Subject: Robot paint atomizer for small parts

We make painting equipment and sell it through dealers. They ask for an electrostatic rotary bell atomizer for robots that paint small parts and door frames: a 30 mm bell at 60,000 rpm, pointing 45° off the wrist axis. We expect to sell 300 a year.

It should spray up to 300 cc a minute of solvent-borne paint (up to 100 mPa·s, at least 1 MΩ·cm) and charge it to at least 50 kV at 150 µA. Spray width must be adjustable from the panel during a run. A colour change may waste 12 cc inside the unit, and the bell must be washed inside and out with nobody in the booth. If the air fails, the paint must stop.

Our panel gives paint at 13.8 bar, solvent at 10.3 bar, air at 6.2 bar, and 24 V at 13 W. The wrist has a 74 mm pilot recess, six holes for M5 screws on an 82 mm circle and a 5 mm dowel. All hoses, 8 mm for the five main airs and 4 mm for the rest, come through its 68 mm bore; none may hang outside.

Limits: 7 kg, 420 mm ahead of the wrist, 90 mm across the head and 110 mm across the base. The robot pulls 3 g and turns the wrist at 180° a second. In a crash the wrist must never see more than 250 N m of bending.

Dealers should be able to swap a unit in five minutes with hand tools, and the spindle should run 8,000 hours. The booth is locked while the voltage is on, and the unit will go for approval to EN 50176.

We are a turning and milling shop. At this volume we won't pay for moulds, and one fitter builds every unit. Factory cost should stay near €3,500.

## Design

**What the numbers ask for**

- Accelerating 300 cc/min (5.5 g/s) to the rim takes 0.0055 × 6283 × 0.015² = 0.008 N m. Drag in the spindle's air films adds about 0.005.
- The rotor's inertia is about 3.0 × 10⁻⁵ kg m². Turned at 180°/s, it loads its bearings with 3.0 × 10⁻⁵ × 6283 × 3.14 = 0.59 N m, far more than its weight does.
- At 3 g, 6.15 kg acting about 170 mm ahead of the wrist gives 31 N m at the mount.
- Charged paint is a wire to earth. At 1 MΩ·cm, a 3 mm column running straight through the unit (0.23 m) leaks 185 µA at 60 kV, more than the whole 150 µA.

**Main choices**

| Question | Chosen | Alternative, and why it loses |
|---|---|---|
| Charging | Bell and paint directly | Needles outside the head: 8 mm holders round 80 mm make 96 mm; the limit is 90 |
| Drive | Air turbine | Electric motor: over 80 W must cross 60 kV of insulation |
| Bearings | Air films | Balls: 29,000 million turns in 8,000 hours, with grease beside the paint |
| Body | One drilled acetal block | Shell over rods: a mould, and a separate tube for every line |
| Valves | In the earthed base | In the head: only 7 mm of wall is left round the turbine |

**Keeping the voltage out of the paint supply**

The paint tube is coiled in the base, which makes it 1.2 m long. The leak falls to 35 µA. With 150 µA in all, that would leave the spray 115, so the panel lets the cascade supply up to 150 + 35 = 185 µA. The cascade falls from 60 kV to an estimated 56 at 150 µA, so it should still give 60 − 4 × 185 / 150 = 55 kV, which has to be tested.

Its bore is squeezed from both sides. At 3 mm, 300 cc/min of the thickest paint loses about 3 bar in the tube and 6 bar in all. At 2 mm the tube alone would lose 15 bar, and only 13.8 is supplied. At 4 mm it would hold 15 cc, and only 12 may be wasted. At 3 mm it holds 8.5 cc.

The coil goes round the five rods that join base and neck. They reach radius 36, the coil 43.5 and the sleeve's bore 47, so the base is 100 mm across.

**Making 60 kV in the neck**

A transformer and a five-stage multiplier, 12 kV a stage, lie potted along the neck's axis, so no more than 75 V crosses the wrist, on the two drive wires. Output at full load is 55 kV × 185 µA = 10.2 W of the 13 W, which leaves 2.8 W for losses. Springs, a brass button and a rod lead the charge to the feed holder, and from there to turbine and bell. About 280 mm of plastic surface separates the charged head from the earthed coupling ring.

**A spindle that touches nothing**

Two 1.6 × 2.4 mm nozzles pass 5.4 g/s at 2 bar. Driving torque is 0.0054 × (400 − 125) m/s × 0.02 m = 0.030 N m, against 0.013 needed. A third nozzle brakes.

The journal is 22 mm, with a 12 µm film. Its two orifice rows are 28 mm apart, so the turning moment puts 21 N on each; with the rotor's weight at 3 g, just under 30 N. Half the bearing carries roughly 0.2 × 0.62 MPa × 22 × 24 mm = 65 N. Bore and journal are each held to ±0.003 mm, which gives a film of 9 to 15 µm. That means honing after turning.

The feed tube runs through the hollow shaft inside a solvent sleeve. Solvent washes the bell's inside from the sleeve and its back from a jet in the front cover. Two shaping airs, one through 30 jets and one through a slit round them, set the spray width.

**Four identical valves**

Paint, dump, solvent and wash air each have a needle that a spring shuts and 4.8 bar of pilot air opens. The spring gives 54 N. Paint on the 4 mm stem pushes back 17 N and the seals drag up to 28, so at least 9 N is left. Pilot air gives 116 N, against 68 N of spring when open and the same drag. One set of parts made four times suits the cost target.

**Lines across the bend**

The wrist's 68 mm bore and 13 mm air fittings put the ports on radius 27. Ten neck bores lie there at 36° steps and meet the head's bores in the elbow. The five larger airs run through the hollow bolts and rods, so they need no hoses in the base. Inside, the only lines are the paint tube, two 4 mm tubes (wash and bearing return), the speed fibre, the low-voltage lead and an earth wire.

**A mount that lets go**

One M95 ring couples all 14 ports, the electrical contacts and the fibre. Smooth outside, it would need a strap wrench, so four holes take the pin spanner that also fits the sleeve nut. Behind it, five brass screws necked to 1.8 mm hold the unit. Each parts at about 1000 N. Even if all parted together, tilting over the plate's edge, the moment there is 5 × 1000 × 0.043 = 215 N m, or about 230 at the wrist when the bell is hit from the side. A hit close to the wrist has a shorter lever to the screws, so there the wrist can see more. Head-on it is worse: the foremost point of the bell's rim lies 81 mm off the wrist's axis, only 38 outside the plate's edge, so the wrist can see 215 × 81 / 38 = 460 N m, and more if the dome is struck. A hollow crash coupling behind the robot plate, which also yields to a push along the axis and stops the robot before its travel runs out, must therefore take over from the screws. Its release load has to be worked out for 3 g and for hits all along the unit, and whether it fits into the 47 mm and 0.85 kg in hand is still open. The model below doesn't have it yet, and that holds up the release. The 215 N m would pull the rods' feet with 45 MPa, against acetal's 65 or so. The notches at thread and shoulder raise that and have to be worked out; whether the feet survive a real crash must be tested. At 3 g the worst screw takes an estimated 340 N. Its preload at 0.3 N m adds up to about 375, which makes 715, and it yields near 790; the preload has to be measured. The contacts only butt, so nothing bridges the break.

**Materials and processes**

| Pieces | Material | Process, and what it asks |
|---|---|---|
| Body | Acetal | Milled, deep drilled; straight bores from both ends |
| Collar, rods, sleeve, nut, cascade case | Acetal | Turned, milled, drilled |
| Bell | Titanium | Turned, polished |
| Deflector, valve seats | Acetal | Turned; deflector milled and drilled |
| Shaft | Stainless 420 | Turned, milled, hardened, ground |
| Bearing, thrust plate | Phosphor bronze | Turned, milled, drilled; film faces honed or lapped |
| Housing, nozzle ring, dome, shaping cap, manifold, turned valve metal, rear plate, break-away ring | Stainless 303 | Turned, milled, drilled; nozzle and break-away rings ground |
| Feed parts in paint | Stainless 316 (tip 303) | Turned, milled, drilled, brazed |
| Back cap, cover, air ring, robot plate | Aluminium | Turned, milled, drilled; air ring anodised |
| Coupling ring | Steel C45 | Turned, drilled, blackened |

Apart from the springs and the circuit board, every made piece is cut from bar, tube or block, so there are no moulds. Steel in place of the aluminium would use up most of the 0.85 kg in hand. Fittings, O-rings, transformer, connector and speed pickup are bought. Hardening, grinding, honing, lapping, brazing, blackening and anodising go beyond turning and milling, so suppliers must be found for them.

**Building and servicing it**

The turbine is screwed together and its end float checked on the bench. Button, collar, cascade and rods go into the neck; then feed holder, tubes and turbine go in from the front. The manifold with its valves slides onto the rods' feet, the coil is wound, and the air bolts draw up the rear plate. Sleeve, rings and nose follow, then the bell; the robot plate is coupled on last. With the sleeve off, the coil and the four valves can be reached.

**Check against the brief**

| Target | Verdict |
|---|---|
| 60,000 rpm at 300 cc/min | To be tested; 0.030 N m estimated against 0.013 |
| 50 kV at 150 µA from 24 V, 13 W | To be tested; 55 kV and 10.2 W estimated with 150 µA for the spray and 35 lost through paint at 1 MΩ·cm |
| Spray width; washing in place | Provided; to be tested |
| 12 cc wasted | Met: 8.5 cc in the coil, 0.5 in the feed tube and about 1 in ports and fittings make 10 cc |
| Paint stops without air | To be tested; the valve shuts with an estimated 9 N left at worst, but the coil may drip |
| 7 kg | To be checked with the crash coupling; 6.15 kg estimated without it |
| 420 long, 90 head, 110 base | Head met: 80 mm; length and base are 373 and 100 mm before the crash coupling is added, and open with it |
| Wrist face, hoses inside | Screws (six M5 on 82 mm), dowel hole (5 mm) and hoses (fittings to radius 33.5 in a bore of 34) met by the robot plate; its 74 mm pilot still needs a tolerance; the crash coupling must keep to both |
| 3 g and 180°/s | To be tested; up to about 715 N with preload against 790 on the screws, 30 N against 65 on the bearing |
| 250 N m in a crash | Missed for head-on hits and for hits within about 150 mm of the wrist; about 230 for a side hit on the bell, to be tested |
| Five-minute swap, 8,000 hours, EN 50176 | To be tested |
| €3,500 | Not costed, and must be before release; stock material, repeated valves and bought fittings serve it, the crash coupling doesn't |
| One fitter, 300 a year | Not shown; the hours for one unit have to be worked out |

Weak spots, all still open:

- The charged metal stores at least 8 mJ (½ × 4.4 pF × (60 kV)²), enough to light solvent vapour. The booth's lock keeps people out but doesn't prevent a fire, so the panel allows the voltage only while the booth's exhaust runs and an automatic extinguisher is ready, and cuts it when the current climbs as the work comes near. It must do so before the work is within sparking distance; the rise that trips it has to be found by test, and that too holds up the release.
- The wash tube is not coiled, so the voltage must stay off until it has been blown dry; how long that takes has to be found by test.
- The coil lies between paint valve and bell, so its stretch may let a late drip through. The drip's volume has to be worked out; if it reaches the bell, a shut-off is needed after the coil.
- The paint fittings are rated at 16 bar, little above 13.8. Surges from the valves must be measured; any above 16 call for stronger fittings.
- Loss of bearing air at speed can ruin the spindle; a return line reports the pressure to the panel. An air tank behind a check valve must also float the spindle until it stops; it isn't in the model yet and has to be sized.

design.py (build123d, millimetres) builds the pieces and their assembly, and ends with product, the parts list, where each made piece names the folder of its shop programs. Its other words: bodies: what moves as one, the first standing still; joins: how the copies of a body hold; joints: a tree, each at 0 in the pose drawn; flexible: thin and springy; stops: copies that meet at the end of a range; springs: their two ends; cables: drawn only; order: each copy with the way it comes from, and how far; show: about six seconds of the product at work; stands: false if it is held, hung or bolted down; mounted: what a wall, door or bench holds; tube: a soft hose that may be pinched shut; part_of: the larger machine; in_place: wound, tied or threaded where it sits; yearly: how many are made in a year; spec: the ratings, loads, sizes and flows of such a product; drives: what moves each axis; tools: tool points with their payload; tolerances: datums, sizes and fits that matter, by piece. Part 1 of 4:

FILE: design.py
"""Robot-mounted electrostatic rotary bell atomizer: 45 degree body, air-bearing turbine, 30 mm cup."""
import math

from build123d import *


# A station is a distance along an axis: in the head from the elbow centre, in the base from the mounting face.
# An angle is measured about that axis, 90 being the outside of the bend.
# A section lists the corners of a turned piece as (diameter, z), (diameter, z, chamfer) or (diameter, z, 0, radius).
# A groove is (mouth diameter, root diameter, from z, to z); a thread is (diameter, pitch, from z, to z).

# ---------------------------------------------------------------- outside
BEND = 45
ELBOW_AT = 270  # mounting face to elbow centre
BODY_D = 80
CREASE_R = 9.5  # blend inside the bend
NECK_FLARE_D, NECK_FLARE_L = 81.2, 6  # the neck widens where it meets the collar
BAND = (53.5, 57.5)  # the head narrows to the dome between these stations
DOME_D, DOME_AT, DOME_R, DOME_ARC_AT = 79, 76, 20, 95
NOSE_SLOPE = 35
CAP_SEAM_D, AIR_RING_D = 57, 38
CUP_D, CUP_RIM_AT = 30, 129
BASE_D = 100
COUPLING_L = 28
NUT_AT, NUT_TAPER_AT, NUT_FACE_D = 102, 111.5, 94
NUT_BLEND_R, NUT_EDGE_R = 5, 0.5  # at both ends of its taper
COLLAR_D, COLLAR_SEAM_AT, NECK_AT, COLLAR_R = 92, 121, 131, 3
SEAM = 0.2
SPANNER_D, SPANNER_DEEP, SPANNER_ANGLES = 4, 2, (0, 90, 180, 270)
COLLAR_SPANNER_AT, NUT_SPANNER_AT, RING_SPANNER_AT = 125, 108, 24
HEAD_SCREW_AT, HEAD_SCREW_ANGLES, HEAD_SCREW_SINK = 47.5, (54.5, 352), (8, 3)
NECK_SCREW_AT, NECK_SCREW_ANGLE, NECK_SCREW_SINK = 139, 45, (6, 2.2)

# ---------------------------------------------------------------- shop standards
PITCH = {2.5: 0.45, 3: 0.5, 4: 0.7, 5: 0.8, 10: 1.5, 14: 2}
CLEAR = {3: 3.4, 4: 4.5, 10: 10.5, 14: 14.5}
SINK = {3: (6, 3.2), 4: (7.4, 4.2)}  # counterbores for socket screws
SLIP = 0.1  # taken off a spigot
EDGE = 0.4
DRILL_POINT = 118
TAP_LEAD = 2  # pitches that a bottoming tap leaves part cut
# O-ring grooves, on the diameter and along. The easy ones squeeze 12 %, where a ring slides or a hand parts the joint.
GLAND, EASY_GLAND = (2.4, 2), (2.65, 2)  # for a cord of 1.5
THIN_GLAND = (1.7, 1.3)  # for a cord of 1
PORT_SEAL, LINE_SEAL, SMALL_SEAL, BOLT_SEAL, FEED_SEAL = (8.8, 0.75), (6.8, 0.75), (4.9, 0.75), (10.7, 1.15), (16.2, 0.95)  # pockets for face seals, 2 to 3 % small so that they grip
SEAL_BORE_L, SEAL_DEEP = 8, 2  # a rod or bolt carries its O-ring this far into a smooth bore, which lies before the thread
G18 = (9.73, 0.907)  # G1/8 to ISO 228
RELIEF_W = {0.5: 1.3, 0.75: 1.5, 1: 2, 1.5: 2.5}  # thread reliefs, by pitch
RELIEF_UNDER, RELIEF_OVER = {0.5: 0.8, 0.75: 1.2, 1: 1.4, 1.5: 2.2}, 0.3  # on the diameter, outside and inside

# ---------------------------------------------------------------- lines through the unit
PORT_R = 27
DRIVE, SHAPE_IN, SHAPE_OUT, BEARING, BRAKE = AIR_ANGLES = (54, 126, 198, 270, 342)
WASH, FIBRE, EXHAUST, RETURN = LINE_ANGLES = (18, 162, 234, 306)
HEAD_EXHAUST, HEAD_RETURN = 240, 300  # moved aside in the head for the turbine bolts
PAINT = 90
AIR_D, WASH_D, PILOT_D = 4.5, 3, 2.5
TUBE_D, PAINT_TUBE_D, PAINT_TUBE_BORE = 4, 6, 3  # the charged paint has a thick wall round it
HEAD_LINES, LINE_FLANGE_D, LINE_FLANGE_T, LINE_BUSH_L = (WASH, HEAD_RETURN), 11, 1.5, 5  # tubes and fibre end in the body, so that the turbine plugs in

# ---------------------------------------------------------------- turbine
SEAT_AT, STACK_D = 29, 66
BACK_T, THRUST_T, NOZZLE_T, FLANGE_T, HOUSING_L = 8, 5, 9, 5, 45
THRUST_AT = SEAT_AT + BACK_T
NOZZLE_AT = THRUST_AT + THRUST_T
BEARING_AT = NOZZLE_AT + NOZZLE_T
HOUSING_AT = BEARING_AT + FLANGE_T
COVER_AT = HOUSING_AT + HOUSING_L
STACK_SCREWS, TURBINE_BOLTS, DOWEL = (3, 108, 180, 252), (90, 216, 324), 72
DOWEL_D, DOWEL_L, DOWEL_DEEP, DOWEL_PLAY = 3, 40, 8, 0.1
STACK_DOWEL, STACK_DOWEL_L, DISC_PLAY = 285, 32, 0.3  # two dowels keep each disc within 0.06 of the axis, and only the housing fits the pocket
CENTRE_D = 9  # round the feed tube
NOZZLES = (DRIVE, DRIVE + 180)
CHANNEL_R, CHANNEL_W, CHANNEL_DEEP = 21, 3.2, 5  # drive air to the far nozzle
FEED_R, FEED_W, FEED_DEEP = 10, 2.4, 2  # bearing air to the rear thrust film
VENT_R, VENT_W, VENT_ANGLES, VENT_SPAN = 15.5, 4.8, (105, 225, 345), 15
NOZZLE_W, NOZZLE_DEEP, NOZZLE_AIM_R = 1.6, 2.4, 20.5
CHAMBER_D = 44.8
PICKUP_D, PICKUP_PLAY, PICKUP_FOOT_T, PICKUP_EYE_R = 4.6, 0.2, 3.3, 20.2  # its foot reaches inward over the magnets
PICKUP_HOLE = PICKUP_D + PICKUP_PLAY
ORIFICE_D, ORIFICES, ORIFICE_WELL = 0.6, range(0, 360, 60), (1.5, 3)
JOURNAL_ORIFICE_D, FRONT_ORIFICES = 0.4, range(0, 360, 30)  # the narrow front land has twice the holes, so that the wheel floats midway
JOURNAL_D, FILM, END_FLOAT = 22, 0.012, 0.025
JOURNAL_BAND, FLOAT_BAND = 0.003, 0.004  # plus or minus: on bore and journal, on nozzle ring and wheel
BUSH_D, BUSH_PLAY, BUSH_L, BUSH_ROWS, FRONT_FEED_R = 28, 0.05, 48.5, (11, 39), 14.75
GALLERY_Z, GALLERY_CHAMFER, BUSH_SEAL_Z = (8, 41), 1.5, 44  # bearing air round the sleeve and behind its flange
SHOULDER_Z, STEP_Z, HOUSING_SEAL_Z, BOLT_SEAT_Z, STACK_TAP = 33, 24.5, (14, 21.5), 11, 9
BARREL_R, BARREL_AIR_R, WASH_R, WASH_SLANT, WASH_SLANT_D = 19, 18.5, 17, 30, 2.5
COVER_SCREWS, COVER_TAP = (72, 162, 252, 342), 6
COVER_D, COVER_T, COVER_L = 44, 4, 15
JET_D, JET_START_R, JET_SLANT, JET_L, JET_WELL = 1.2, 16.2, 23, 14, 2.5  # it strikes the cup's back cone, which flings the solvent on to the rim

# ---------------------------------------------------------------- spindle
WHEEL_D, BOSS_D, BLADES, BLADE_R, BLADE_H, BLADE_GAP = 44, 27.2, 24, 19.5, 3, 0.2
BLADE_HALF, BLADE_TIP, BLADE_HOLLOW, BLADE_NOSE = 2.3, (-1.2, -0.4), 0, 2.3  # milled on the wheel's face
MAGNET_D, MAGNET_T, MAGNET_ANGLES, WHEEL_LOCKS, WHEEL_LOCK = 3, 2, (82, 262), (172, 352), (2.7, 3)
WHEEL_FACE, LAND_D, SHAFT_BORE, SHAFT_L = 8.7, 34.6, 8, 72
SHAFT_COLLAR_D, SHAFT_FLATS, SHAFT_FLATS_Z, SHAFT_VENT_D = 19, 17, (58, 62), 1.5
CUP_AT, TAPER = 104.5, (16, 15, 4)  # large and small diameter, length
CUP_L = CUP_RIM_AT - CUP_AT
CUP_HUB_D, CUP_WAIST_D, CUP_FLARE_Z, CUP_RIM_Z, CUP_EDGE = 19, 23.4, (9, 17.5), 23, 0.3
CUP_STEPS = [(26.6, 23), (24, 22.5), (23, 21.4), (20.6, 20.8)]  # the paint face, from the rim inward
DEFLECTOR_Z, DEFLECTOR_T, EYE_D, EYE_SINK = 15, 4.2, 1.2, 0.7
DEFLECTOR_LAND, CUP_LAND = 0.6, (19.4, 1.1)  # the front of its rim has no thread, so that it can't be started the wrong way round
EYE_FLOOR_Z, EYE_FEED_D, EYE_FEED_R, DRIVER_SLOT = 1.6, 0.6, 2.4, (0.8, 4.4, 0.8)  # the slot's width, length and depth
PAINT_HOLES, PAINT_HOLE_R, PAINT_HOLE_D = 48, 7.9, 0.5

# ---------------------------------------------------------------- nose
NOSE_AT = HOUSING_AT + SHOULDER_Z  # air ring and shaping cap stand on the housing's shoulder
AIR_RING_BORE, AIR_RING_L, CAP_LIP = 25, 32, 0.2
JET_R, AIR_JET_D, AIR_JET_WELL = 16.5, 0.6, (1.5, 5.5)  # the jets have half the area of their feed
JETS, SLIT = 30, 0.25  # the count of jets and the slit round them
AIR_RING_OUT, AIR_RING_SKIRT, AIR_RING_NECK_Z, AIR_RING_LIP_Z, SET_SCREW_Z, SET_SCREW_ANGLE = 51, 17.9, 24.5, 27.3, 6, 90
BAFFLE_Z, BAFFLE_SEAL_Z, BAFFLE_HOLES, BAFFLE_HOLE_D, BAFFLE_HOLE_R = (10, 14.5), 11.2, 12, 1, 26.5  # its holes share the outer shaping air out evenly
PLENUM_D, PLENUM_Z, AIR_RING_CORE, AIR_RING_CORE_Z = 34.6, 23, 44.9, (14, 17.8)
CAP_D, CAP_BORE, CAP_FUNNEL_Z, CAP_SEAT_AT, DOME_SEAL_L, DOME_THREAD_Z = 63.6, 59, (17, 27.5), 111, 5.5, (6, 16)

# ---------------------------------------------------------------- feed tube and high-voltage path
COLLECTOR_D, COLLECTOR_DEEP, COLLECTOR_SLOT, EXHAUST_DEEP, EXHAUST_FROM_R = 40, 4, 8, 10, 17
FEED_BORE_D, HOLDER_REAR_Z, HOLDER_FLANGE_D, HOLDER_FLANGE_Z, HOLDER_BOSS_D = 12.5, -19, 34, (-7, -4.5), 20  # z from the turbine's seat
HOLDER_BORES, HOLDER_STEP_Z, HOLDER_SEAL_Z, CENTRE_WASH_Z = (12, 10), 5.1, (0.7, 6), 3.8  # the solvent crosses from the back cap between two O-rings
HOLDER_NOSE_D, HOLDER_NOSE_Z, WASH_CHAMBER = 8.4, (2.7, 7.9, 12), (5.5, 2, 5)  # the chamber: diameter, from z, to z
FEED_TUBE_D, FEED_TUBE_BORE, FEED_TIP_AT = 4.5, 2.5, 115.2  # paint
FEED_SLEEVE_D, FEED_SLEEVE_BORE, FEED_SLEEVE_END_AT = 6.35, 5.35, 116.7  # solvent runs between sleeve and tube into the cup
FEED_TUBE_AT, FEED_SLEEVE_AT = SEAT_AT + HOLDER_FLANGE_Z[0], SEAT_AT + WASH_CHAMBER[2]
FEED_TUBE_L, FEED_SLEEVE_L = FEED_TIP_AT - FEED_TUBE_AT, FEED_SLEEVE_END_AT - FEED_SLEEVE_AT
TIP_BORE, TIP_HEX = 1, 4.5
CONTACT_Y, CONTACT_D, SPRING_HOLE = -14, 5, 5.5
CONTACT_SPRING = dict(wire=0.5, outer=5, active_coils=6, free_length=11.5, fitted_length=8.5)
BUTTON_D, BUTTON_T, BUTTON_FACE_AT, SOFT_PRESS = 12, 4.5, 250, 0.08  # knurled brass is pressed this tight into acetal
CASCADE_D, CASCADE_AT, CASCADE_L, CASCADE_FLOOR_AT = 28, 77, 164, 242
CASCADE_BORE, CASCADE_DEEP, CASCADE_HEAD_D, CASCADE_NOTCH = 24, 156, 35, (3.2, 2)  # a key reaches two notches in the rim from between the rods
BAY_D, BAY_DEEP, BAY_ROOM_D = 31, 42, 29.6  # the transformer's bay in the case's head
BOARD_L, BOARD_W, BOARD_T, BOARD_Y, BOARD_Z = 150, 23, 1.6, -1.8, 3
BOARD_HEAD, BOARD_WINDOW, BOARD_CORNER_R = (37, 29), (18.4, 18), 1  # length and width; the winding hangs through the window
TRANSFORMER_X, CORE, WINDING, WINDING_R = 20.2, (25.6, 25, 7.2), (17.4, 17), 5  # a pair of E25/13/7 cores to IEC 63093-8
PRIMARY_PINS, SECONDARY_PINS = [(-13.9, y) for y in (8.4, 5.6, 2.8)], [(15.2, y) for y in (-4.8, 4.8)]
PIN_BARS, PIN_BAR_H, WINDING_PIN, WINDING_PIN_HOLE = ((-15, 20), (16.1, 12)), 3, (0.6, 2.6), 0.8  # the bobbin's two bars: outer end and width
PARTS_ROOM_D, LEAD_D, LEAD_R, LEAD_ANGLE, EARTH_WIRE_D = 22.4, 4, 12.5, 222, 1.2
TERMINAL_D, TERMINAL_T, TERMINAL_SLOT = 8, 6, 2  # its fork is soldered over the board's end

# ---------------------------------------------------------------- neck and base
NECK_FACE_AT, SPIGOT_D, FLOOR_AT, COLLAR_AT, COLLAR_BORE = 143, 73, 128, 109, 82
NECK_BORE_D, HEAD_AIR_D, HEAD_LINE_D, COLLAR_LINE_D, COLLAR_PAINT_D, OVERRUN, SEAL_LEAD_IN = 12, 7, 10, 10, 14, 2, 0.3
ROD_D, ROD_SHANK, ROD_BORE, ROD_TIP_AT, ROD_FLATS, ROD_FLATS_Z, ROD_THREAD_L = 18, 14, 6, 180, 16, (0, 14), 30
ROD_FOOT_D, ROD_FOOT_L, ROD_SEAL_L, ROD_TAP, NECK_TAP = 14, 28, 7, 30, 40  # each rod's foot is sunk in the manifold, so that no earthed bolt stands inside the paint coil
REAR_PLATE_AT, REAR_PLATE_T, MANIFOLD_T, MANIFOLD_D = 14, 14, 34, 86
FACE_GAP = 0.1  # between the plates: the coupling ring clamps the break-away ring on the robot plate, and none of its torque reaches the screws
ROBOT_PLATE_T, MANIFOLD_AT = REAR_PLATE_AT - FACE_GAP, REAR_PLATE_AT + REAR_PLATE_T
ROD_AT = MANIFOLD_AT + MANIFOLD_T
REBATE_D, REBATE_T, BREAK_D, BREAK_R, BREAK_ANGLES = 71, 6, 93, 40, (58, 122, 198, 270, 342)  # uneven, so that the ring fits one way only
# Five necked brass screws are the fuse. Seals, port pressure and weight put 220 N on the worst one, and 340 N at 3 g; it yields at 790 N and parts
# at 1000 N. The unit lets go at 130 to 190 N m in bending and about 120 N m in twist, before the rods' 300 N m, and both rings stay on the robot.
FUSE_HEAD, FUSE_HEX, FUSE_L, FUSE_NECK_D, FUSE_NECK_Z, FUSE_NECK_R, FUSE_HOLE, FUSE_SINK = (6.5, 2.8), (2.5, 1.8), 9, 1.8, (-3.3, -1.3), 0.5, 4.2, (7, 3)
TILT_LAND, SPIGOT_TAPER, LIP_TAPER = 1.5, 5, 20  # the rear plate is centred on short lands, and tilts out of both rings
BOLT_D, BOLT_SHANK, BOLT_WAY, BOLT_HEAD, BOLT_L, BOLT_THREAD_L, BOLT_BORE, BOLT_HEX = 10, 11, 11.3, (14, 5), 42, 21.5, 5.1, (5, 6)
SLEEVE_BORE, NUT_SPIGOT_L, SLEEVE_PLAY = 94, 7, 0.5  # the play leaves the coupling ring free at the worst of seven lengths (0.35) and 15 K (0.05)
VALVES = {"paint": (90, 13), "dump": (162, 13), "solvent": (306, 21), "wash air": (18, 21)}  # angle, height in the manifold
POCKET_R, SEAT_R, FLUID_R, GALLERY_R, WEEP_R, GUIDE_TAP_R, CYLINDER_R, CAP_R = 7.5, 10, 13, 18, 19, 20, 26, 34  # along a valve, from the base's axis
POCKET_D, FLUID_D, WEEP_D, SEAT_D, SEAT_LAND, STEM_D, PISTON_D, LIFT, VALVE_CAP_L, VALVE_CAP_HEX = 9, 3, 1.8, 2.5, 0.3, 4, 18, 1.5, 7.5, 4
VALVE_SPRING = dict(wire=1.4, outer=11.5, active_coils=3.5, free_length=16.8, fitted_length=11)  # 54 N shut, against 17 N of paint on the stem and 14 to 28 N of seal drag
VALVE_SPRING_Z, SPRING_CUP_D, PULLER = 18.5, 12, (2.5, 3.5)  # a screw in this thread draws the needle
INNER_R, BASE_FIBRE, BASE_RETURN, BASE_VENTS, BASE_VENT_R, BASE_VENT_D = 12, 207, 261, (54, 126, 342), 14.5, 5.5
SOCKET, SOCKET_D, SOCKET_FLANGE, SOCKET_WAY = 234, 12, (13, 2), 13.5  # the plug passes through the manifold on its lead
SOCKET_FLAT, PLUG_LOCK_Z, SOCKET_LOCK_Z, EARTH_R = 0.5, 10, 3.5, 38  # a set screw on a flat clocks and holds each half
FIBRE_D, FIBRE_THREAD, FIBRE_WAY, FIBRE_ROOM = 2.2, (6, 0.75), 4, (9, 4)
KEY_R, KEY_ANGLES, KEY_D, KEY_L = 39.5, (72, 288), 4, 18  # in the break-away ring; they enter 12 mm out and one way only, before the ring's thread (7)
WRIST_Z, WRIST_PILOT = -1, (74, 68, 3)  # the adapter's face stands clear of the ring; its pilot: diameter, bore, height
WRIST_R, WRIST_ANGLES, WRIST_TAP, WRIST_DOWEL = 41, range(30, 360, 60), 9, (180, 5, 6)  # 6 x M5 on PCD 82; a dowel hole H7: angle, diameter, depth
FITTING, PAINT_FITTING, LARGE_FITTING, FITTING_TAP, LARGE_TAP = (8, 14, 11, 4), (10, 17, 13, 4), (13, 19, 16, 6), 6, 8  # body, height, tube depth, thread length
BANJO, PAINT_BANJO = (8, 16, 11, 6), (10, 19, 13, 7)  # arm, its length, tube depth, height of its axis
CHECK_VALVE, CHECK_VALVE_HEX = (9, 25, 11, 4), (8, 16)  # sized as a fitting; its hexagon: across, length
RETURN_HEADING = 338  # the wash and return banjos point out between two rods, where a hand can plug their tubes
OUTLET_R, OUTLET_ANGLE, PAINT_HEADING = 37, 106, -2  # the paint banjo stands outside the rods and points along the coil
PAINT_WAY_LEVEL, PAINT_PLUG_TAPS, PAINT_PLUG_SUNK = 26.5, (6, 4.5), (2.2, 0.4)  # the way out to it is plugged at the front face and at the rim
COIL_R, COIL_TURNS, COIL_FIRST_RISE, COIL_PITCH, PAINT_BEND = 40.5, 4, 14, 6.2, 25  # the first turn climbs clear of the banjo; no bend is tighter than R25
COIL_EXIT, COIL_EXIT_HANDLES, COIL_EXIT_PULL, COIL_EXIT_AT = 153, (31, 15), (9, 35, 115), 147  # the sweep from the coil into the neck

# ---------------------------------------------------------------- threads between made pieces
DOME_THREAD, BARREL_THREAD, CUP_THREAD, DEFLECTOR_THREAD, TIP_THREAD = (65, 1), (46, 1), (12, 0.75), (19, 0.5), (3, 0.5)
GUIDE_THREAD, CASCADE_THREAD, COLLAR_THREAD, COUPLING_THREAD, VALVE_THREAD = (12, 1), (32, 1.5), (90, 1.5), (95, 1.5), (22, 1)

SIN, COS = math.sin(math.radians(BEND)), math.cos(math.radians(BEND))
ELBOW = Pos(0, 0, (ELBOW_AT + LARGE_FITTING[1] + PORT_R + (LARGE_FITTING[0] - 1) / 2) * SIN)
HEAD = ELBOW * Rot(90, 0, 0)
NECK = ELBOW * Rot(90 - BEND, 0, 0)
BASE = NECK * Pos(0, 0, -ELBOW_AT)
HEAD_PLANE = Plane(Rot(BEND, 0, 0))  # the head's axis within the body
UP = (Align.CENTER, Align.CENTER, Align.MIN)


def polar(r, *angles):
    return [(r * math.cos(math.radians(a)), r * math.sin(math.radians(a))) for a in angles]


def ring_of(count, r):
    return polar(r, *(360 * k / count for k in range(count)))


def radial(angle, z):
    """The plane at height z whose normal points outward at that angle."""
    return Plane((0, 0, z), (0, 0, 1), (*polar(1, angle)[0], 0))


def run_to(r, start, heading):
    """How far a line runs from start until it is r from the axis."""
    return math.sqrt(start.dot(heading) ** 2 - start.length**2 + r**2) - start.dot(heading)


def tap_drill(d, pitch):
    return round(d - pitch + 0.001, 1)


def broken(section):
    """A section's corners as (radius, z, radius of the arc that ends there: positive to the left, 0 for a line)."""
    spots, path = [Vector(p[0] / 2, p[1]) for p in section], []
    for k, (here, point) in enumerate(zip(spots, section)):
        size, radius = (*point[2:], 0, 0)[:2]
        back, on = (spots[k - 1] - here).normalized(), (spots[(k + 1) % len(spots)] - here).normalized()
        if radius:
            size = radius / math.tan(math.radians(back.get_angle(on)) / 2)
        if size:
            path += [(*tuple(here + back * size)[:2], 0), (*tuple(here + on * size)[:2], math.copysign(radius, on.cross(back).Z))]
        else:
            path.append((here.X, here.Y, 0))
    return path


def half_section(section):
    path = broken(section)
    with BuildSketch(Plane.XZ) as half:
        with BuildLine():
            for a, b in zip(path[-1:] + path, path):
                if b[2]:
                    RadiusArc(a[:2], b[:2], -b[2])
                else:
                    Line(a[:2], b[:2])
        make_face()
    return half.sketch


def groove(*grooves):
    for mouth, root, z0, z1 in grooves:
        mouth += math.copysign(0.2, mouth - root)
        revolve(half_section([(root, z0), (mouth, z0), (mouth, z1), (root, z1)]), Axis.Z, mode=Mode.SUBTRACT)


def hole(spots, d, z0, z1, point=False, on=Plane.XY):
    """Holes from z0 to z1, flat at the end or with the drill's point beyond it."""
    tip = z1 + math.copysign(d / 2 / math.tan(math.radians(DRILL_POINT / 2)), z1 - z0) * point
    bit = Solid.revolve(half_section([(0, z0), (d, z0), (d, z1), (0, tip)]).face(), 360, Axis.Z)
    add([bit.moved(on.location * Pos(x, y)) for x, y in spots], mode=Mode.SUBTRACT)


def tapped(spots, d, z0, z1):
    """Blind tapped holes, drilled three pitches past the thread."""
    hole(spots, d, z0, z1)
    hole(spots, tap_drill(d, PITCH[d]), z0, z1 + math.copysign(3 * PITCH[d], z1 - z0), point=True)


def slot(a, b, width, z0, z1):
    with BuildSketch(Plane.XY.offset(min(z0, z1))) as plan:
        SlotArc(Edge.make_line(a, b), width)
    extrude(plan.sketch, abs(z1 - z0), mode=Mode.SUBTRACT)


def arc_slot(r, start, end, width, z0, z1):
    with BuildSketch(Plane.XY.offset(min(z0, z1))) as plan:
        SlotArc(Edge.make_three_point_arc(*polar(r, start, (start + end) / 2, end)), width)
    extrude(plan.sketch, abs(z1 - z0), mode=Mode.SUBTRACT)


def flats(across, z0, z1, count=2):
    with Locations((0, 0, z0)):
        with PolarLocations(across, count):
            Box(across, 2 * across, z1 - z0, align=UP, mode=Mode.SUBTRACT)


def hexagon(across, z0, z1):
    with BuildSketch(Plane.XY.offset(min(z0, z1))) as plan:
        RegularPolygon(across / 2, 6, major_radius=False)
    extrude(plan.sketch, abs(z1 - z0), mode=Mode.SUBTRACT)


def threaded(size, start, shoulder, inside=False):
    """A thread that runs from start toward a shoulder, and the relief before the shoulder."""
    d, pitch = size
    end = shoulder + math.copysign(RELIEF_W[pitch], start - shoulder)
    return (d, pitch, start, end), (d, d + RELIEF_OVER if inside else d - RELIEF_UNDER[pitch], *sorted((end, shoulder)))


def gland(mouth, bore, z, kind=GLAND):
    """An O-ring groove in a spigot that goes into this bore."""
    return mouth, bore - kind[0], z, z + kind[1]


def lead_in(spots, d, size, z, way=1, on=Plane.XY):
    """Chamfer the mouths of holes that run from z, upward (1) or downward (-1)."""
    bit = Solid.revolve(half_section([(0, z), (d + 2 * size, z), (d, z + way * size), (0, z + way * size)]).face(), 360, Axis.Z)
    add([bit.moved(on.location * Pos(x, y)) for x, y in spots], mode=Mode.SUBTRACT)


def disc(d, bore, thick, stock=0):
    """A ring with broken edges; stock stays on both faces for grinding."""
    return [(across, z, EDGE + stock) for across, z in ((bore, -stock), (d, -stock), (d, thick + stock), (bore, thick + stock))]


def port(*angles):
    return polar(PORT_R, *angles)


CENTRE = [(0, 0)]

# ================================================================ body: head, elbow and neck in one drilled block
NECK_END, NECK_FACE = NECK_AT + SEAM - ELBOW_AT, NECK_FACE_AT - ELBOW_AT
COLLECTOR_AT = SEAT_AT - COLLECTOR_DEEP
CONTACT_TIP_AT = (BUTTON_FACE_AT - ELBOW_AT - CONTACT_Y * SIN) / COS
BOLT_TAP, BODY_DOWEL_DEEP, LINE_SEAT_D = 14, 7, LINE_FLANGE_D + 2 * SLIP
HOLDER_SEAT_D, HOLDER_SEAT_AT = HOLDER_FLANGE_D + 2 * SLIP, SEAT_AT + HOLDER_FLANGE_Z[0] - 2 * SLIP


def meeting(neck_y, head_y):
    """Where a neck bore and a head bore cross: along the neck and along the head, both from the elbow centre."""
    return (head_y - neck_y * COS) / SIN, (head_y * COS - neck_y) / SIN


def passage(neck_spot, neck_d, head_spot, head_d):
    along_neck, along_head = meeting(neck_spot[1], head_spot[1])
    return (neck_spot, neck_d, along_neck + OVERRUN), (head_spot, head_d, along_head - OVERRUN)


PASSAGES = [
    *(passage(spot, NECK_BORE_D, spot, HEAD_AIR_D) for spot in port(*AIR_ANGLES)),
    *(passage(a, NECK_BORE_D, b, HEAD_LINE_D) for a, b in zip(port(*LINE_ANGLES), port(WASH, FIBRE, HEAD_EXHAUST, HEAD_RETURN))),
    passage(*port(PAINT), NECK_BORE_D, *CENTRE, FEED_BORE_D),
]
HEAD_OUTLINE = [(BODY_D, BAND[0]), (DOME_D, BAND[1]), (DOME_D, DOME_AT)]
HEAD_SCREW_PLANES = [Plane(HEAD_PLANE.location * radial(a, HEAD_SCREW_AT).location) for a in HEAD_SCREW_ANGLES]
NECK_SCREW_PLANE = radial(NECK_SCREW_ANGLE, NECK_SCREW_AT - ELBOW_AT)
LEAD_IN = 0.8


def make_body():
    mitre = Plane(Rot(BEND / 2, 0, 0))
    with BuildPart() as neck:
        Cylinder(BODY_D / 2, -NECK_END, align=(Align.CENTER, Align.CENTER, Align.MAX))
        split(bisect_by=mitre, keep=Keep.BOTTOM)
    with BuildPart() as barrel:
        with Locations(HEAD_PLANE):
            Cylinder(BODY_D / 2, BAND[0], align=UP)
        split(bisect_by=mitre, keep=Keep.TOP)
    with BuildPart() as body:
        with BuildSketch():
            Circle(BODY_D / 2)
            Rectangle(BODY_D, BODY_D / 2, align=(Align.CENTER, Align.MIN), mode=Mode.INTERSECT)
        revolve(axis=Axis.X, revolution_arc=BEND)  # the ball of the elbow
        add([neck.part, barrel.part])
        fillet(body.edges().filter_by(GeomType.ELLIPSE), CREASE_R)
        revolve(HEAD_PLANE.location * half_section([(0, BAND[0]), *HEAD_OUTLINE, (0, DOME_AT)]), Axis((0, 0, 0), HEAD_PLANE.z_dir))
        revolve(half_section([(0, NECK_END), (NECK_FLARE_D, NECK_END), (BODY_D, NECK_END + NECK_FLARE_L), (0, NECK_END + NECK_FLARE_L)]), Axis.Z)
        # the neck's end: skirt for the collar, cascade bore, rod threads
        hole(CENTRE, SPIGOT_D, NECK_END, NECK_FACE)
        hole(CENTRE, CASCADE_D, NECK_FACE, CASCADE_FLOOR_AT - ELBOW_AT)
        hole(CENTRE, BUTTON_D, NECK_FACE, BUTTON_FACE_AT - ELBOW_AT)
        hole(port(*AIR_ANGLES), CLEAR[ROD_SHANK], NECK_FACE, NECK_FACE + SEAL_BORE_L)
        lead_in(port(*AIR_ANGLES), CLEAR[ROD_SHANK], EDGE, NECK_FACE)
        hole(port(*AIR_ANGLES), ROD_SHANK, NECK_FACE, NECK_FACE + NECK_TAP)
        # the head's end: turbine pocket, exhaust collector, line bushes, feed holder, contact
        hole(CENTRE, STACK_D, DOME_AT, SEAT_AT, on=HEAD_PLANE)
        hole(CENTRE, COLLECTOR_D, SEAT_AT, COLLECTOR_AT, on=HEAD_PLANE)
        with BuildSketch(HEAD_PLANE.offset(SEAT_AT)):
            SlotArc(Edge.make_line(*polar(EXHAUST_FROM_R, HEAD_EXHAUST), *port(HEAD_EXHAUST)), COLLECTOR_SLOT)
        extrude(amount=-EXHAUST_DEEP, mode=Mode.SUBTRACT)
        hole(port(*HEAD_LINES, FIBRE), LINE_SEAT_D, SEAT_AT, SEAT_AT - LINE_FLANGE_T, on=HEAD_PLANE)
        hole(CENTRE, HOLDER_SEAT_D, COLLECTOR_AT, HOLDER_SEAT_AT, on=HEAD_PLANE)
        hole(CENTRE, FEED_SEAL[0], COLLECTOR_AT, HOLDER_SEAT_AT - FEED_SEAL[1], on=HEAD_PLANE)
        hole([(0, CONTACT_Y)], SPRING_HOLE, COLLECTOR_AT, CONTACT_TIP_AT, point=True, on=HEAD_PLANE)
        hole(port(*TURBINE_BOLTS), 4, SEAT_AT, SEAT_AT - BOLT_TAP, on=HEAD_PLANE)
        hole(port(*TURBINE_BOLTS), tap_drill(4, PITCH[4]), SEAT_AT, SEAT_AT - BOLT_TAP - 3 * PITCH[4], point=True, on=HEAD_PLANE)
        hole(port(DOWEL), DOWEL_D + DOWEL_PLAY, SEAT_AT, SEAT_AT - BODY_DOWEL_DEEP, point=True, on=HEAD_PLANE)
        for (neck_spot, neck_d, neck_to), (head_spot, head_d, head_to) in PASSAGES:
            hole([neck_spot], neck_d, NECK_FACE, neck_to, point=True)
            hole([head_spot], head_d, SEAT_AT, head_to, point=True, on=HEAD_PLANE)
        # lead-ins at both mouths
        lead_in(CENTRE, SPIGOT_D, LEAD_IN, NECK_END)
        lead_in(CENTRE, STACK_D, LEAD_IN, DOME_AT, -1, HEAD_PLANE)
        # the three sunk brass screws
        for plane in HEAD_SCREW_PLANES:
            hole(CENTRE, HEAD_SCREW_SINK[0], BODY_D / 2 + 1, BODY_D / 2 - HEAD_SCREW_SINK[1], on=plane)
            hole(CENTRE, CLEAR[4], BODY_D / 2, STACK_D / 2 - 1, on=plane)
        hole(CENTRE, NECK_SCREW_SINK[0], BODY_D / 2 + 1, BODY_D / 2 - NECK_SCREW_SINK[1], on=NECK_SCREW_PLANE)
        hole(CENTRE, CLEAR[3], BODY_D / 2, SPIGOT_D / 2 - 1, on=NECK_SCREW_PLANE)
    return body.part


# ================================================================ turbine cartridge
HOUSING_D, PLATE_D = STACK_D - SLIP, STACK_D - DISC_PLAY
DOWELS = port(DOWEL, STACK_DOWEL)
BACK_CAP = [
    (HOLDER_BORES[0], 0, EDGE), (PLATE_D, 0, EDGE), (PLATE_D, BACK_T, EDGE), (HOLDER_BORES[1], BACK_T, 0.2), (HOLDER_BORES[1], HOLDER_STEP_Z, EDGE), (HOLDER_BORES[0], HOLDER_STEP_Z),
]
CENTRE_WASH_PLANE, WASH_PLUG_TAP = radial(WASH, CENTRE_WASH_Z), 4.5
STACK_HOLES = [  # through thrust plate, nozzle ring and bearing flange
    (port(SHAPE_IN, SHAPE_OUT, BEARING), AIR_D),
    (port(*TURBINE_BOLTS), CLEAR[4]),
    (port(*STACK_SCREWS), CLEAR[3]),
    (DOWELS, DOWEL_D + DOWEL_PLAY),
    (port(WASH), WASH_D),
]
WASH_SEALS_AT = (HOUSING_AT, BEARING_AT, NOZZLE_AT, THRUST_AT)  # the solvent has an O-ring in each joint of the stack
LINE_BUSH = [
    (5, -LINE_BUSH_L), (HEAD_LINE_D - SLIP, -LINE_BUSH_L, EDGE), (HEAD_LINE_D - SLIP, -LINE_FLANGE_T), (LINE_FLANGE_D, -LINE_FLANGE_T), (LINE_FLANGE_D, 0, 0.2),
    (LINE_SEAL[0], 0), (LINE_SEAL[0], -LINE_SEAL[1]), (5, -LINE_SEAL[1]),
]


def make_line_bush():
    with BuildPart() as bush:
        revolve(half_section(LINE_BUSH), Axis.Z)
    return bush.part


def make_back_cap():
    with BuildPart() as cap:
        revolve(half_section(BACK_CAP), Axis.Z)
        # rear face: ports with their seals, screws, lines, pickup
        hole(port(*AIR_ANGLES), AIR_D, 0, BACK_T)
        hole(port(*AIR_ANGLES), PORT_SEAL[0], 0, PORT_SEAL[1])
        hole(port(*TURBINE_BOLTS), CLEAR[4], 0, BACK_T)
        hole(port(*STACK_SCREWS), CLEAR[3], 0, BACK_T)
        hole(port(*STACK_SCREWS), SINK[3][0], 0, SINK[3][1])
        hole(DOWELS, DOWEL_D + DOWEL_PLAY, 0, BACK_T)
        hole(port(*HEAD_LINES), WASH_D, 0, BACK_T)
        hole(port(FIBRE), PICKUP_HOLE, 0, BACK_T)
        # solvent from the wash port to the feed holder; a screw plugs the hole's mouth
        hole(CENTRE, tap_drill(3, PITCH[3]), STACK_D / 2, 0, on=CENTRE_WASH_PLANE)
        hole(CENTRE, 3, STACK_D / 2, PLATE_D / 2 - WASH_PLUG_TAP, on=CENTRE_WASH_PLANE)
        # three exhaust slots
        for angle in VENT_ANGLES:
            arc_slot(VENT_R, angle - VENT_SPAN, angle + VENT_SPAN, VENT_W, 0, BACK_T)
        # drive air round to the second nozzle
        arc_slot(CHANNEL_R, *NOZZLES, CHANNEL_W, BACK_T, BACK_T - CHANNEL_DEEP)
        for angle in NOZZLES:
            slot(*port(angle), *polar(CHANNEL_R, angle), CHANNEL_W, BACK_T, BACK_T - CHANNEL_DEEP)
        # bearing air to the thrust film, and on to the return line
        revolve(half_section([(2 * FEED_R + way * FEED_W, z) for way, z in ((-1, BACK_T - FEED_DEEP), (1, BACK_T - FEED_DEEP), (1, BACK_T), (-1, BACK_T))]), Axis.Z, mode=Mode.SUBTRACT)
        for angle in (BEARING, HEAD_RETURN):
            slot(*port(angle), *polar(FEED_R + 0.2, angle), FEED_W, BACK_T, BACK_T - FEED_DEEP)
    return cap.part


THRUST_PLATE = (PLATE_D, CENTRE_D, THRUST_T)
THRUST_HOLES = [
    *STACK_HOLES,
    (port(*NOZZLES, BRAKE), AIR_D),
    (port(FIBRE), PICKUP_HOLE),
    (polar(VENT_R, *(a + way * VENT_SPAN for a in VENT_ANGLES for way in (-1, 1))), AIR_D),
    (polar(FEED_R, *ORIFICES), ORIFICE_D),
]


def make_thrust_plate():
    with BuildPart() as plate:
        revolve(half_section(disc(*THRUST_PLATE)), Axis.Z)
        for spots, d in THRUST_HOLES:
            hole(spots, d, 0, THRUST_T)
        hole(polar(FEED_R, *ORIFICES), ORIFICE_WELL[0], 0, ORIFICE_WELL[1])
        hole(port(WASH), SMALL_SEAL[0], 0, SMALL_SEAL[1])
    return plate.part


NOZZLE_RING = (PLATE_D, CHAMBER_D, NOZZLE_T)  # ground to the wheel and its end float
NOZZLE_LEAD = math.degrees(math.acos(NOZZLE_AIM_R / PORT_R))  # each jet is a tangent to the blade ring
NOZZLE_LINES = [(*port(a), *polar(NOZZLE_AIM_R, a + way * NOZZLE_LEAD)) for a, way in ((NOZZLES[0], 1), (NOZZLES[1], 1), (BRAKE, -1))]
LOCK_Z = HEAD_SCREW_AT - NOZZLE_AT


def make_nozzle_ring():
    with BuildPart() as ring:
        revolve(half_section(disc(*NOZZLE_RING)), Axis.Z)
        for spots, d in (*STACK_HOLES, (port(FIBRE), PICKUP_HOLE)):
            hole(spots, d, 0, NOZZLE_T)
        hole(port(WASH), SMALL_SEAL[0], 0, SMALL_SEAL[1])
        for chamber, aim in NOZZLE_LINES:  # two drive jets and the brake jet
            hole([chamber], AIR_D, 0, NOZZLE_DEEP)
            slot(chamber, aim, NOZZLE_W, 0, NOZZLE_DEEP)
        for angle in HEAD_SCREW_ANGLES:  # the head screws hold the cartridge here; with one out, a pin holds the wheel
            hole(CENTRE, 4, STACK_D / 2, CHAMBER_D / 2 - 1, on=radial(angle, LOCK_Z))
    return ring.part


def bearing_section(stock=0):
    seat, bore = BUSH_D - BUSH_PLAY, JOURNAL_D - 2 * stock
    return [(bore, -stock, EDGE + 2 * stock), (PLATE_D, -stock, EDGE + stock), (PLATE_D, FLANGE_T, EDGE), (seat, FLANGE_T), (seat, BUSH_L, 0.6), (bore, BUSH_L, EDGE + stock)]


BEARING_GROOVES = [(BUSH_D, BUSH_D - GLAND[0], *GALLERY_Z), gland(BUSH_D, BUSH_D, BUSH_SEAL_Z)]
BEARING_HOLES = [*STACK_HOLES, (polar(FRONT_FEED_R, *FRONT_ORIFICES), ORIFICE_D)]
PICKUP_ENDS, PICKUP_SLOT_DEEP = (*port(FIBRE), *polar(PICKUP_EYE_R, FIBRE)), PICKUP_FOOT_T + PICKUP_PLAY


def make_bearing():
    with BuildPart() as bearing:
        revolve(half_section(bearing_section()), Axis.Z)
        groove(*BEARING_GROOVES)
        for spots, d in BEARING_HOLES:
            hole(spots, d, 0, FLANGE_T)
        hole(port(WASH), SMALL_SEAL[0], 0, SMALL_SEAL[1])
        slot(*PICKUP_ENDS, PICKUP_HOLE, 0, PICKUP_SLOT_DEEP)  # outside the thrust land
        for z in BUSH_ROWS:
            for angle in ORIFICES:
                hole(CENTRE, JOURNAL_ORIFICE_D, BUSH_D / 2, JOURNAL_D / 2 - 1, on=radial(angle, z))
    return bearing.part


HOUSING = [
    (BUSH_D, 0, GALLERY_CHAMFER), (HOUSING_D, 0, EDGE), (HOUSING_D, STEP_Z), (DOME_THREAD[0], STEP_Z), (DOME_THREAD[0], SHOULDER_Z, 0.7),
    (BARREL_THREAD[0], SHOULDER_Z), (BARREL_THREAD[0], HOUSING_L, 0.7), (BUSH_D, HOUSING_L, EDGE),
]
HOUSING_SEALS = [gland(HOUSING_D, STACK_D, z, EASY_GLAND) for z in HOUSING_SEAL_Z]  # in the body, in the dome; a puller screws onto the barrel's thread
HOUSING_THREADS, HOUSING_RELIEFS = zip(threaded(DOME_THREAD, SHOULDER_Z, STEP_Z), threaded(BARREL_THREAD, HOUSING_L, SHOULDER_Z))
HOUSING_SLOTS = [(BEARING, BUSH_D / 2 - 1), (SHAPE_IN, BARREL_AIR_R)]  # angle, to radius
WASH_PLANE = Plane((*port(WASH)[0], SMALL_SEAL[1]), z_dir=(*polar(-math.tan(math.radians(WASH_SLANT)), WASH)[0], 1))  # from the port inward to the barrel
WASH_SLANT_L = (PORT_R - WASH_R) / math.sin(math.radians(WASH_SLANT))
WASH_MEETS_Z = WASH_SLANT_L * math.cos(math.radians(WASH_SLANT)) - 1


def make_housing():
    with BuildPart() as housing:
        revolve(half_section(HOUSING), Axis.Z)
        groove(*HOUSING_SEALS, *HOUSING_RELIEFS)
        hole(port(*TURBINE_BOLTS), CLEAR[4], 0, SHOULDER_Z)
        hole(port(*TURBINE_BOLTS), SINK[4][0], SHOULDER_Z, BOLT_SEAT_Z)
        tapped(port(*STACK_SCREWS), 3, 0, STACK_TAP)
        tapped(polar(BARREL_R, *COVER_SCREWS), 3, HOUSING_L, HOUSING_L - COVER_TAP)
        hole(DOWELS, DOWEL_D, 0, DOWEL_DEEP + 1)
        hole(port(SHAPE_OUT), AIR_D, 0, SHOULDER_Z)
        hole(polar(BARREL_AIR_R, SHAPE_IN), AIR_D, 0, HOUSING_L)
        for angle, r in HOUSING_SLOTS:
            slot(*port(angle), *polar(r, angle), CHANNEL_W, 0, CHANNEL_DEEP)
        # cup wash
        hole(port(WASH), SMALL_SEAL[0], 0, SMALL_SEAL[1])
        hole(CENTRE, WASH_SLANT_D, -1, WASH_SLANT_L, point=True, on=WASH_PLANE)
        hole(polar(WASH_R, WASH), WASH_D, HOUSING_L, WASH_MEETS_Z, point=True)
    return housing.part


COVER_SPIGOT, COVER_PILOT_D, COVER_HUB_D, COVER_HUB_Z, COVER_SEAL_Z = 0.9, BUSH_D - SLIP, 32.2, 9.5, 12
COVER_BORE, COVER_MOUTH, COVER_CONE_Z = 20.6, 23.6, 10.6
COVER_RECESS = (23, 0.2)  # diameter and floor: 0.5 round the journal and 1.2 before its end
COVER = [
    (COVER_BORE, COVER_RECESS[1]), COVER_RECESS, (COVER_RECESS[0], -COVER_SPIGOT), (COVER_PILOT_D, -COVER_SPIGOT, 0.3), (COVER_PILOT_D, 0), (COVER_D, 0, EDGE), (COVER_D, COVER_T, EDGE),
    (COVER_HUB_D, COVER_T), (COVER_HUB_D, COVER_HUB_Z, 1), (COVER_PILOT_D, COVER_HUB_Z), (COVER_PILOT_D, COVER_L, EDGE),
    (COVER_MOUTH, COVER_L), (COVER_BORE, COVER_CONE_Z),
]
COVER_SEAL = gland(COVER_PILOT_D, BUSH_D, COVER_SEAL_Z)
JET_PLANE = Plane((*polar(JET_START_R, WASH)[0], SMALL_SEAL[1]), z_dir=(*polar(-math.tan(math.radians(JET_SLANT)), WASH)[0], 1))  # washes the back of the cup


def make_front_cover():
    with BuildPart() as cover:
        revolve(half_section(COVER), Axis.Z)
        groove(COVER_SEAL)
        hole(polar(BARREL_R, *COVER_SCREWS), CLEAR[3], 0, COVER_T)
        hole(polar(BARREL_AIR_R, SHAPE_IN), AIR_D, 0, COVER_T)
        hole(polar(WASH_R, WASH), SMALL_SEAL[0], 0, SMALL_SEAL[1])
        hole(polar(WASH_R, WASH), WASH_D, 0, JET_WELL)
        hole(CENTRE, JET_D, 0, JET_L, point=True, on=JET_PLANE)
    return cover.part


# ================================================================ spindle
TAPER_Z = CUP_AT - NOZZLE_AT


def shaft_section(stock=0):
    journal, rear, front = JOURNAL_D - 2 * FILM + 2 * stock, END_FLOAT / 2 - stock, NOZZLE_T - END_FLOAT / 2 + stock
    return [
        (SHAFT_BORE, rear, EDGE), (BOSS_D, rear), (BOSS_D, BLADE_GAP), (WHEEL_D, BLADE_GAP), (WHEEL_D, WHEEL_FACE, 0.2), (LAND_D, WHEEL_FACE),
        (LAND_D, front), (journal, front), (journal, SHAFT_FLATS_Z[0], 0.6), (SHAFT_COLLAR_D, SHAFT_FLATS_Z[0]), (SHAFT_COLLAR_D, SHAFT_FLATS_Z[1], 0.3),
        (TAPER[0] + 2 * stock, SHAFT_FLATS_Z[1]), (TAPER[0] + 2 * stock, TAPER_Z), (TAPER[1] + 2 * stock, TAPER_Z + TAPER[2]),
        (CUP_THREAD[0], TAPER_Z + TAPER[2]), (CUP_THREAD[0], SHAFT_L, 0.5), (SHAFT_BORE, SHAFT_L, 0.3),
    ]


SHAFT_NECK_D, SHAFT_NECK_Z, SHAFT_VENT_Z = 21, 11.5, 10.4
SHAFT_THREAD, SHAFT_RELIEF = threaded(CUP_THREAD, SHAFT_L, TAPER_Z + TAPER[2])
SHAFT_GROOVES = [(JOURNAL_D, SHAFT_NECK_D, NOZZLE_T - END_FLOAT / 2, SHAFT_NECK_Z), SHAFT_RELIEF]


def blade():
    """A chevron with a hollow driving face; it runs toward +y."""
    with BuildSketch() as plan:
        with BuildLine():
            ThreePointArc((BLADE_R - BLADE_HALF, BLADE_TIP[0]), (BLADE_R, BLADE_HOLLOW), (BLADE_R + BLADE_HALF, BLADE_TIP[0]))
            Polyline((BLADE_R + BLADE_HALF, BLADE_TIP[0]), (BLADE_R + BLADE_HALF, BLADE_TIP[1]), (BLADE_R, BLADE_NOSE), (BLADE_R - BLADE_HALF, BLADE_TIP[1]), (BLADE_R - BLADE_HALF, BLADE_TIP[0]))
        make_face()
        fillet(plan.vertices().sort_by(Axis.Y)[-1], 0.6)
    return plan.sketch

def make_shaft():
    with BuildPart() as shaft:
        revolve(half_section(shaft_section()), Axis.Z)
        groove(*SHAFT_GROOVES)
        with BuildSketch():
            Circle(WHEEL_D / 2 + 1)
            Circle(BOSS_D / 2, mode=Mode.SUBTRACT)
            with PolarLocations(0, BLADES):
                add(blade(), mode=Mode.SUBTRACT)
        extrude(amount=BLADE_H, mode=Mode.SUBTRACT)
        flats(SHAFT_FLATS, *SHAFT_FLATS_Z)
        hole(polar(BLADE_R, *MAGNET_ANGLES), MAGNET_D + SLIP, WHEEL_FACE, WHEEL_FACE - MAGNET_T)
        for angle in WHEEL_LOCKS:
            hole(CENTRE, WHEEL_LOCK[0], WHEEL_D / 2, WHEEL_D / 2 - WHEEL_LOCK[1], point=True, on=radial(angle, LOCK_Z))
            hole(CENTRE, SHAFT_VENT_D, JOURNAL_D / 2, 0, on=radial(angle, SHAFT_VENT_Z))  # lets the spent film air into the bore
    return shaft.part


CUP_FACE_Z = DEFLECTOR_Z + DEFLECTOR_T
CUP_LAND_Z = CUP_FACE_Z - CUP_LAND[1]
CUP_THREAD_Z, CUP_FLOOR_Z, CUP_THROAT_D, CUP_CHAMBER = 4.4, 11.2, 8, (10, 12)
CUP_LEDGE_D = 2 * PAINT_HOLE_R + PAINT_HOLE_D  # the chamber's wall runs into the paint holes, so that it spins empty
CUP = [
    (TAPER[0], 0), (CUP_HUB_D, 0, EDGE), *zip((CUP_HUB_D, CUP_WAIST_D), CUP_FLARE_Z), (CUP_D, CUP_RIM_Z), (CUP_D, CUP_L),  # hub and back
    (CUP_D - 2 * CUP_EDGE, CUP_L), *CUP_STEPS, (CUP_LAND[0], CUP_FACE_Z),  # spray edge and paint face
    (CUP_LAND[0], CUP_LAND_Z + (CUP_LAND[0] - DEFLECTOR_THREAD[0]) / 2), (DEFLECTOR_THREAD[0], CUP_LAND_Z),  # room for the deflector's land
    (DEFLECTOR_THREAD[0], DEFLECTOR_Z), (CUP_LEDGE_D, DEFLECTOR_Z), CUP_CHAMBER, (CUP_THROAT_D, CUP_CHAMBER[1]), (CUP_THROAT_D, CUP_FLOOR_Z),  # paint chamber
    (CUP_THREAD[0], CUP_FLOOR_Z), (CUP_THREAD[0], CUP_THREAD_Z), (TAPER[1], CUP_THREAD_Z), (TAPER[1], TAPER[2]),  # seat on the shaft
]
CUP_THREADS, CUP_RELIEFS = zip(threaded(CUP_THREAD, CUP_THREAD_Z, CUP_FLOOR_Z, inside=True), threaded(DEFLECTOR_THREAD, CUP_LAND_Z, DEFLECTOR_Z, inside=True))


def make_cup():
    with BuildPart() as cup:
        revolve(half_section(CUP), Axis.Z)
        groove(*CUP_RELIEFS)
    return cup.part


DEFLECTOR = [(0, 0), (DEFLECTOR_THREAD[0], 0, 0.3), (DEFLECTOR_THREAD[0], DEFLECTOR_T, 0.2), (EYE_D, DEFLECTOR_T, EYE_SINK), (EYE_D, EYE_FLOOR_Z), (0, EYE_FLOOR_Z)]
EYE_FEEDS = [Plane((0, side * EYE_FEED_R, 0), z_dir=(0, -side, 1)) for side in (1, -1)]  # the paint jet strikes solid; these lead a little to the eye, to rinse the face
EYE_FEED_L = EYE_FEED_R * math.sqrt(2) - EYE_FEED_D / 2
DRIVER_SLOT_ENDS = polar((DRIVER_SLOT[1] - DRIVER_SLOT[0]) / 2, 0, 180)
DEFLECTOR_THREADED = (*DEFLECTOR_THREAD, 0, DEFLECTOR_T - DEFLECTOR_LAND)


def make_deflector():
    with BuildPart() as deflector:
        revolve(half_section(DEFLECTOR), Axis.Z)
        hole(ring_of(PAINT_HOLES, PAINT_HOLE_R), PAINT_HOLE_D, 0, DEFLECTOR_T)
        for plane in EYE_FEEDS:
            hole(CENTRE, EYE_FEED_D, -1, EYE_FEED_L, point=True, on=plane)
        slot(*DRIVER_SLOT_ENDS, DRIVER_SLOT[0], 0, DRIVER_SLOT[2])  # a screwdriver reaches it through the cup's throat
    return deflector.part


# ================================================================ nose
DOME_CORNER_AT = DOME_ARC_AT + DOME_R * math.tan(math.radians(90 - NOSE_SLOPE) / 2)


def nose_at(d):
    """The station at which the nose cone has this diameter."""
    return DOME_CORNER_AT + (DOME_D - d) / 2 * math.tan(math.radians(NOSE_SLOPE))


CAP_CONE_AT = CAP_SEAT_AT - (CAP_D - CAP_SEAM_D) / 2  # the dome clamps the cap on a 45 degree seat
DOME_FROM = DOME_AT + SEAM
DOME_L = nose_at(CAP_SEAM_D + SEAM) - DOME_FROM
DOME = [
    (STACK_D, 0, 0.6), (DOME_D, 0), (DOME_D, DOME_CORNER_AT - DOME_FROM, 0, DOME_R), (CAP_SEAM_D + SEAM, DOME_L),
    (CAP_SEAM_D + SEAM, CAP_SEAT_AT - SEAM / 2 - DOME_FROM), (CAP_D + SEAM, CAP_CONE_AT - SEAM / 2 - DOME_FROM), (CAP_D + SEAM, DOME_THREAD_Z[1]),
    (DOME_THREAD[0], DOME_THREAD_Z[1]), (DOME_THREAD[0], DOME_THREAD_Z[0]), (STACK_D, DOME_SEAL_L),
]
DOME_THREADED, DOME_RELIEF = threaded(DOME_THREAD, *DOME_THREAD_Z, inside=True)


def make_dome():
    with BuildPart() as dome:
        revolve(half_section(DOME), Axis.Z)
        groove(DOME_RELIEF)
    return dome.part


CAP_L = nose_at(AIR_RING_D + 2 * CAP_LIP) - NOSE_AT
SHAPING_CAP = [
    (CAP_BORE, 0, EDGE), (CAP_D, 0, EDGE), (CAP_D, CAP_CONE_AT - NOSE_AT), (CAP_SEAM_D, CAP_SEAT_AT - NOSE_AT), (CAP_SEAM_D, nose_at(CAP_SEAM_D) - NOSE_AT),
    (AIR_RING_D + 2 * CAP_LIP, CAP_L), (AIR_RING_D, CAP_L), (AIR_RING_D, CAP_FUNNEL_Z[1]), (CAP_BORE, CAP_FUNNEL_Z[0]),
]


def make_shaping_cap():
    with BuildPart() as cap:
        revolve(half_section(SHAPING_CAP), Axis.Z)
    return cap.part


RING_FACE_D = AIR_RING_D - 2 * SLIT  # the outer shaping air leaves by the slit round the ring
AIR_RING = [
    (BARREL_THREAD[0], 0, 0.3), (AIR_RING_OUT, 0, 1), (AIR_RING_OUT, BAFFLE_Z[0]), *((CAP_BORE - SLIP, z, 0.3) for z in BAFFLE_Z), (AIR_RING_OUT, BAFFLE_Z[1]),
    (AIR_RING_OUT, AIR_RING_SKIRT), (RING_FACE_D, AIR_RING_NECK_Z), (RING_FACE_D, CAP_L),
    (AIR_RING_BORE + 1, AIR_RING_L), (AIR_RING_BORE, AIR_RING_L), (AIR_RING_BORE, AIR_RING_LIP_Z), (BUSH_D, AIR_RING_LIP_Z), (BUSH_D, PLENUM_Z, EDGE),
    (PLENUM_D, PLENUM_Z), (AIR_RING_CORE, AIR_RING_CORE_Z[1]), (AIR_RING_CORE, AIR_RING_CORE_Z[0]), (BARREL_THREAD[0], AIR_RING_CORE_Z[0]),
]
AIR_RING_THREADED, AIR_RING_RELIEF = threaded(BARREL_THREAD, 0, AIR_RING_CORE_Z[0], inside=True)
BAFFLE_SEAL = gland(CAP_BORE - SLIP, CAP_BORE, BAFFLE_SEAL_Z, EASY_GLAND)


def make_air_ring():
    with BuildPart() as ring:
        revolve(half_section(AIR_RING), Axis.Z)
        groove(AIR_RING_RELIEF, BAFFLE_SEAL)
        hole(ring_of(BAFFLE_HOLES, BAFFLE_HOLE_R), BAFFLE_HOLE_D, *BAFFLE_Z)
        hole(ring_of(JETS, JET_R), AIR_JET_WELL[0], PLENUM_Z, PLENUM_Z + AIR_JET_WELL[1], point=True)
        hole(ring_of(JETS, JET_R), AIR_JET_D, AIR_RING_L, PLENUM_Z)
        hole(CENTRE, 3, AIR_RING_OUT / 2, BARREL_THREAD[0] / 2 - 1, on=radial(SET_SCREW_ANGLE, SET_SCREW_Z))
    return ring.part


# ================================================================ feed tube
# The holder takes its paint tube on the bench and plugs in. The O-ring and the contact spring behind its flange press it
# on the back cap, so that all the feed's metal is at the turbine's voltage; the flange also keeps spring and rod in.
HOLDER_SHANK_D, HOLDER_LANDS = FEED_BORE_D - SLIP, [bore - SLIP for bore in HOLDER_BORES]
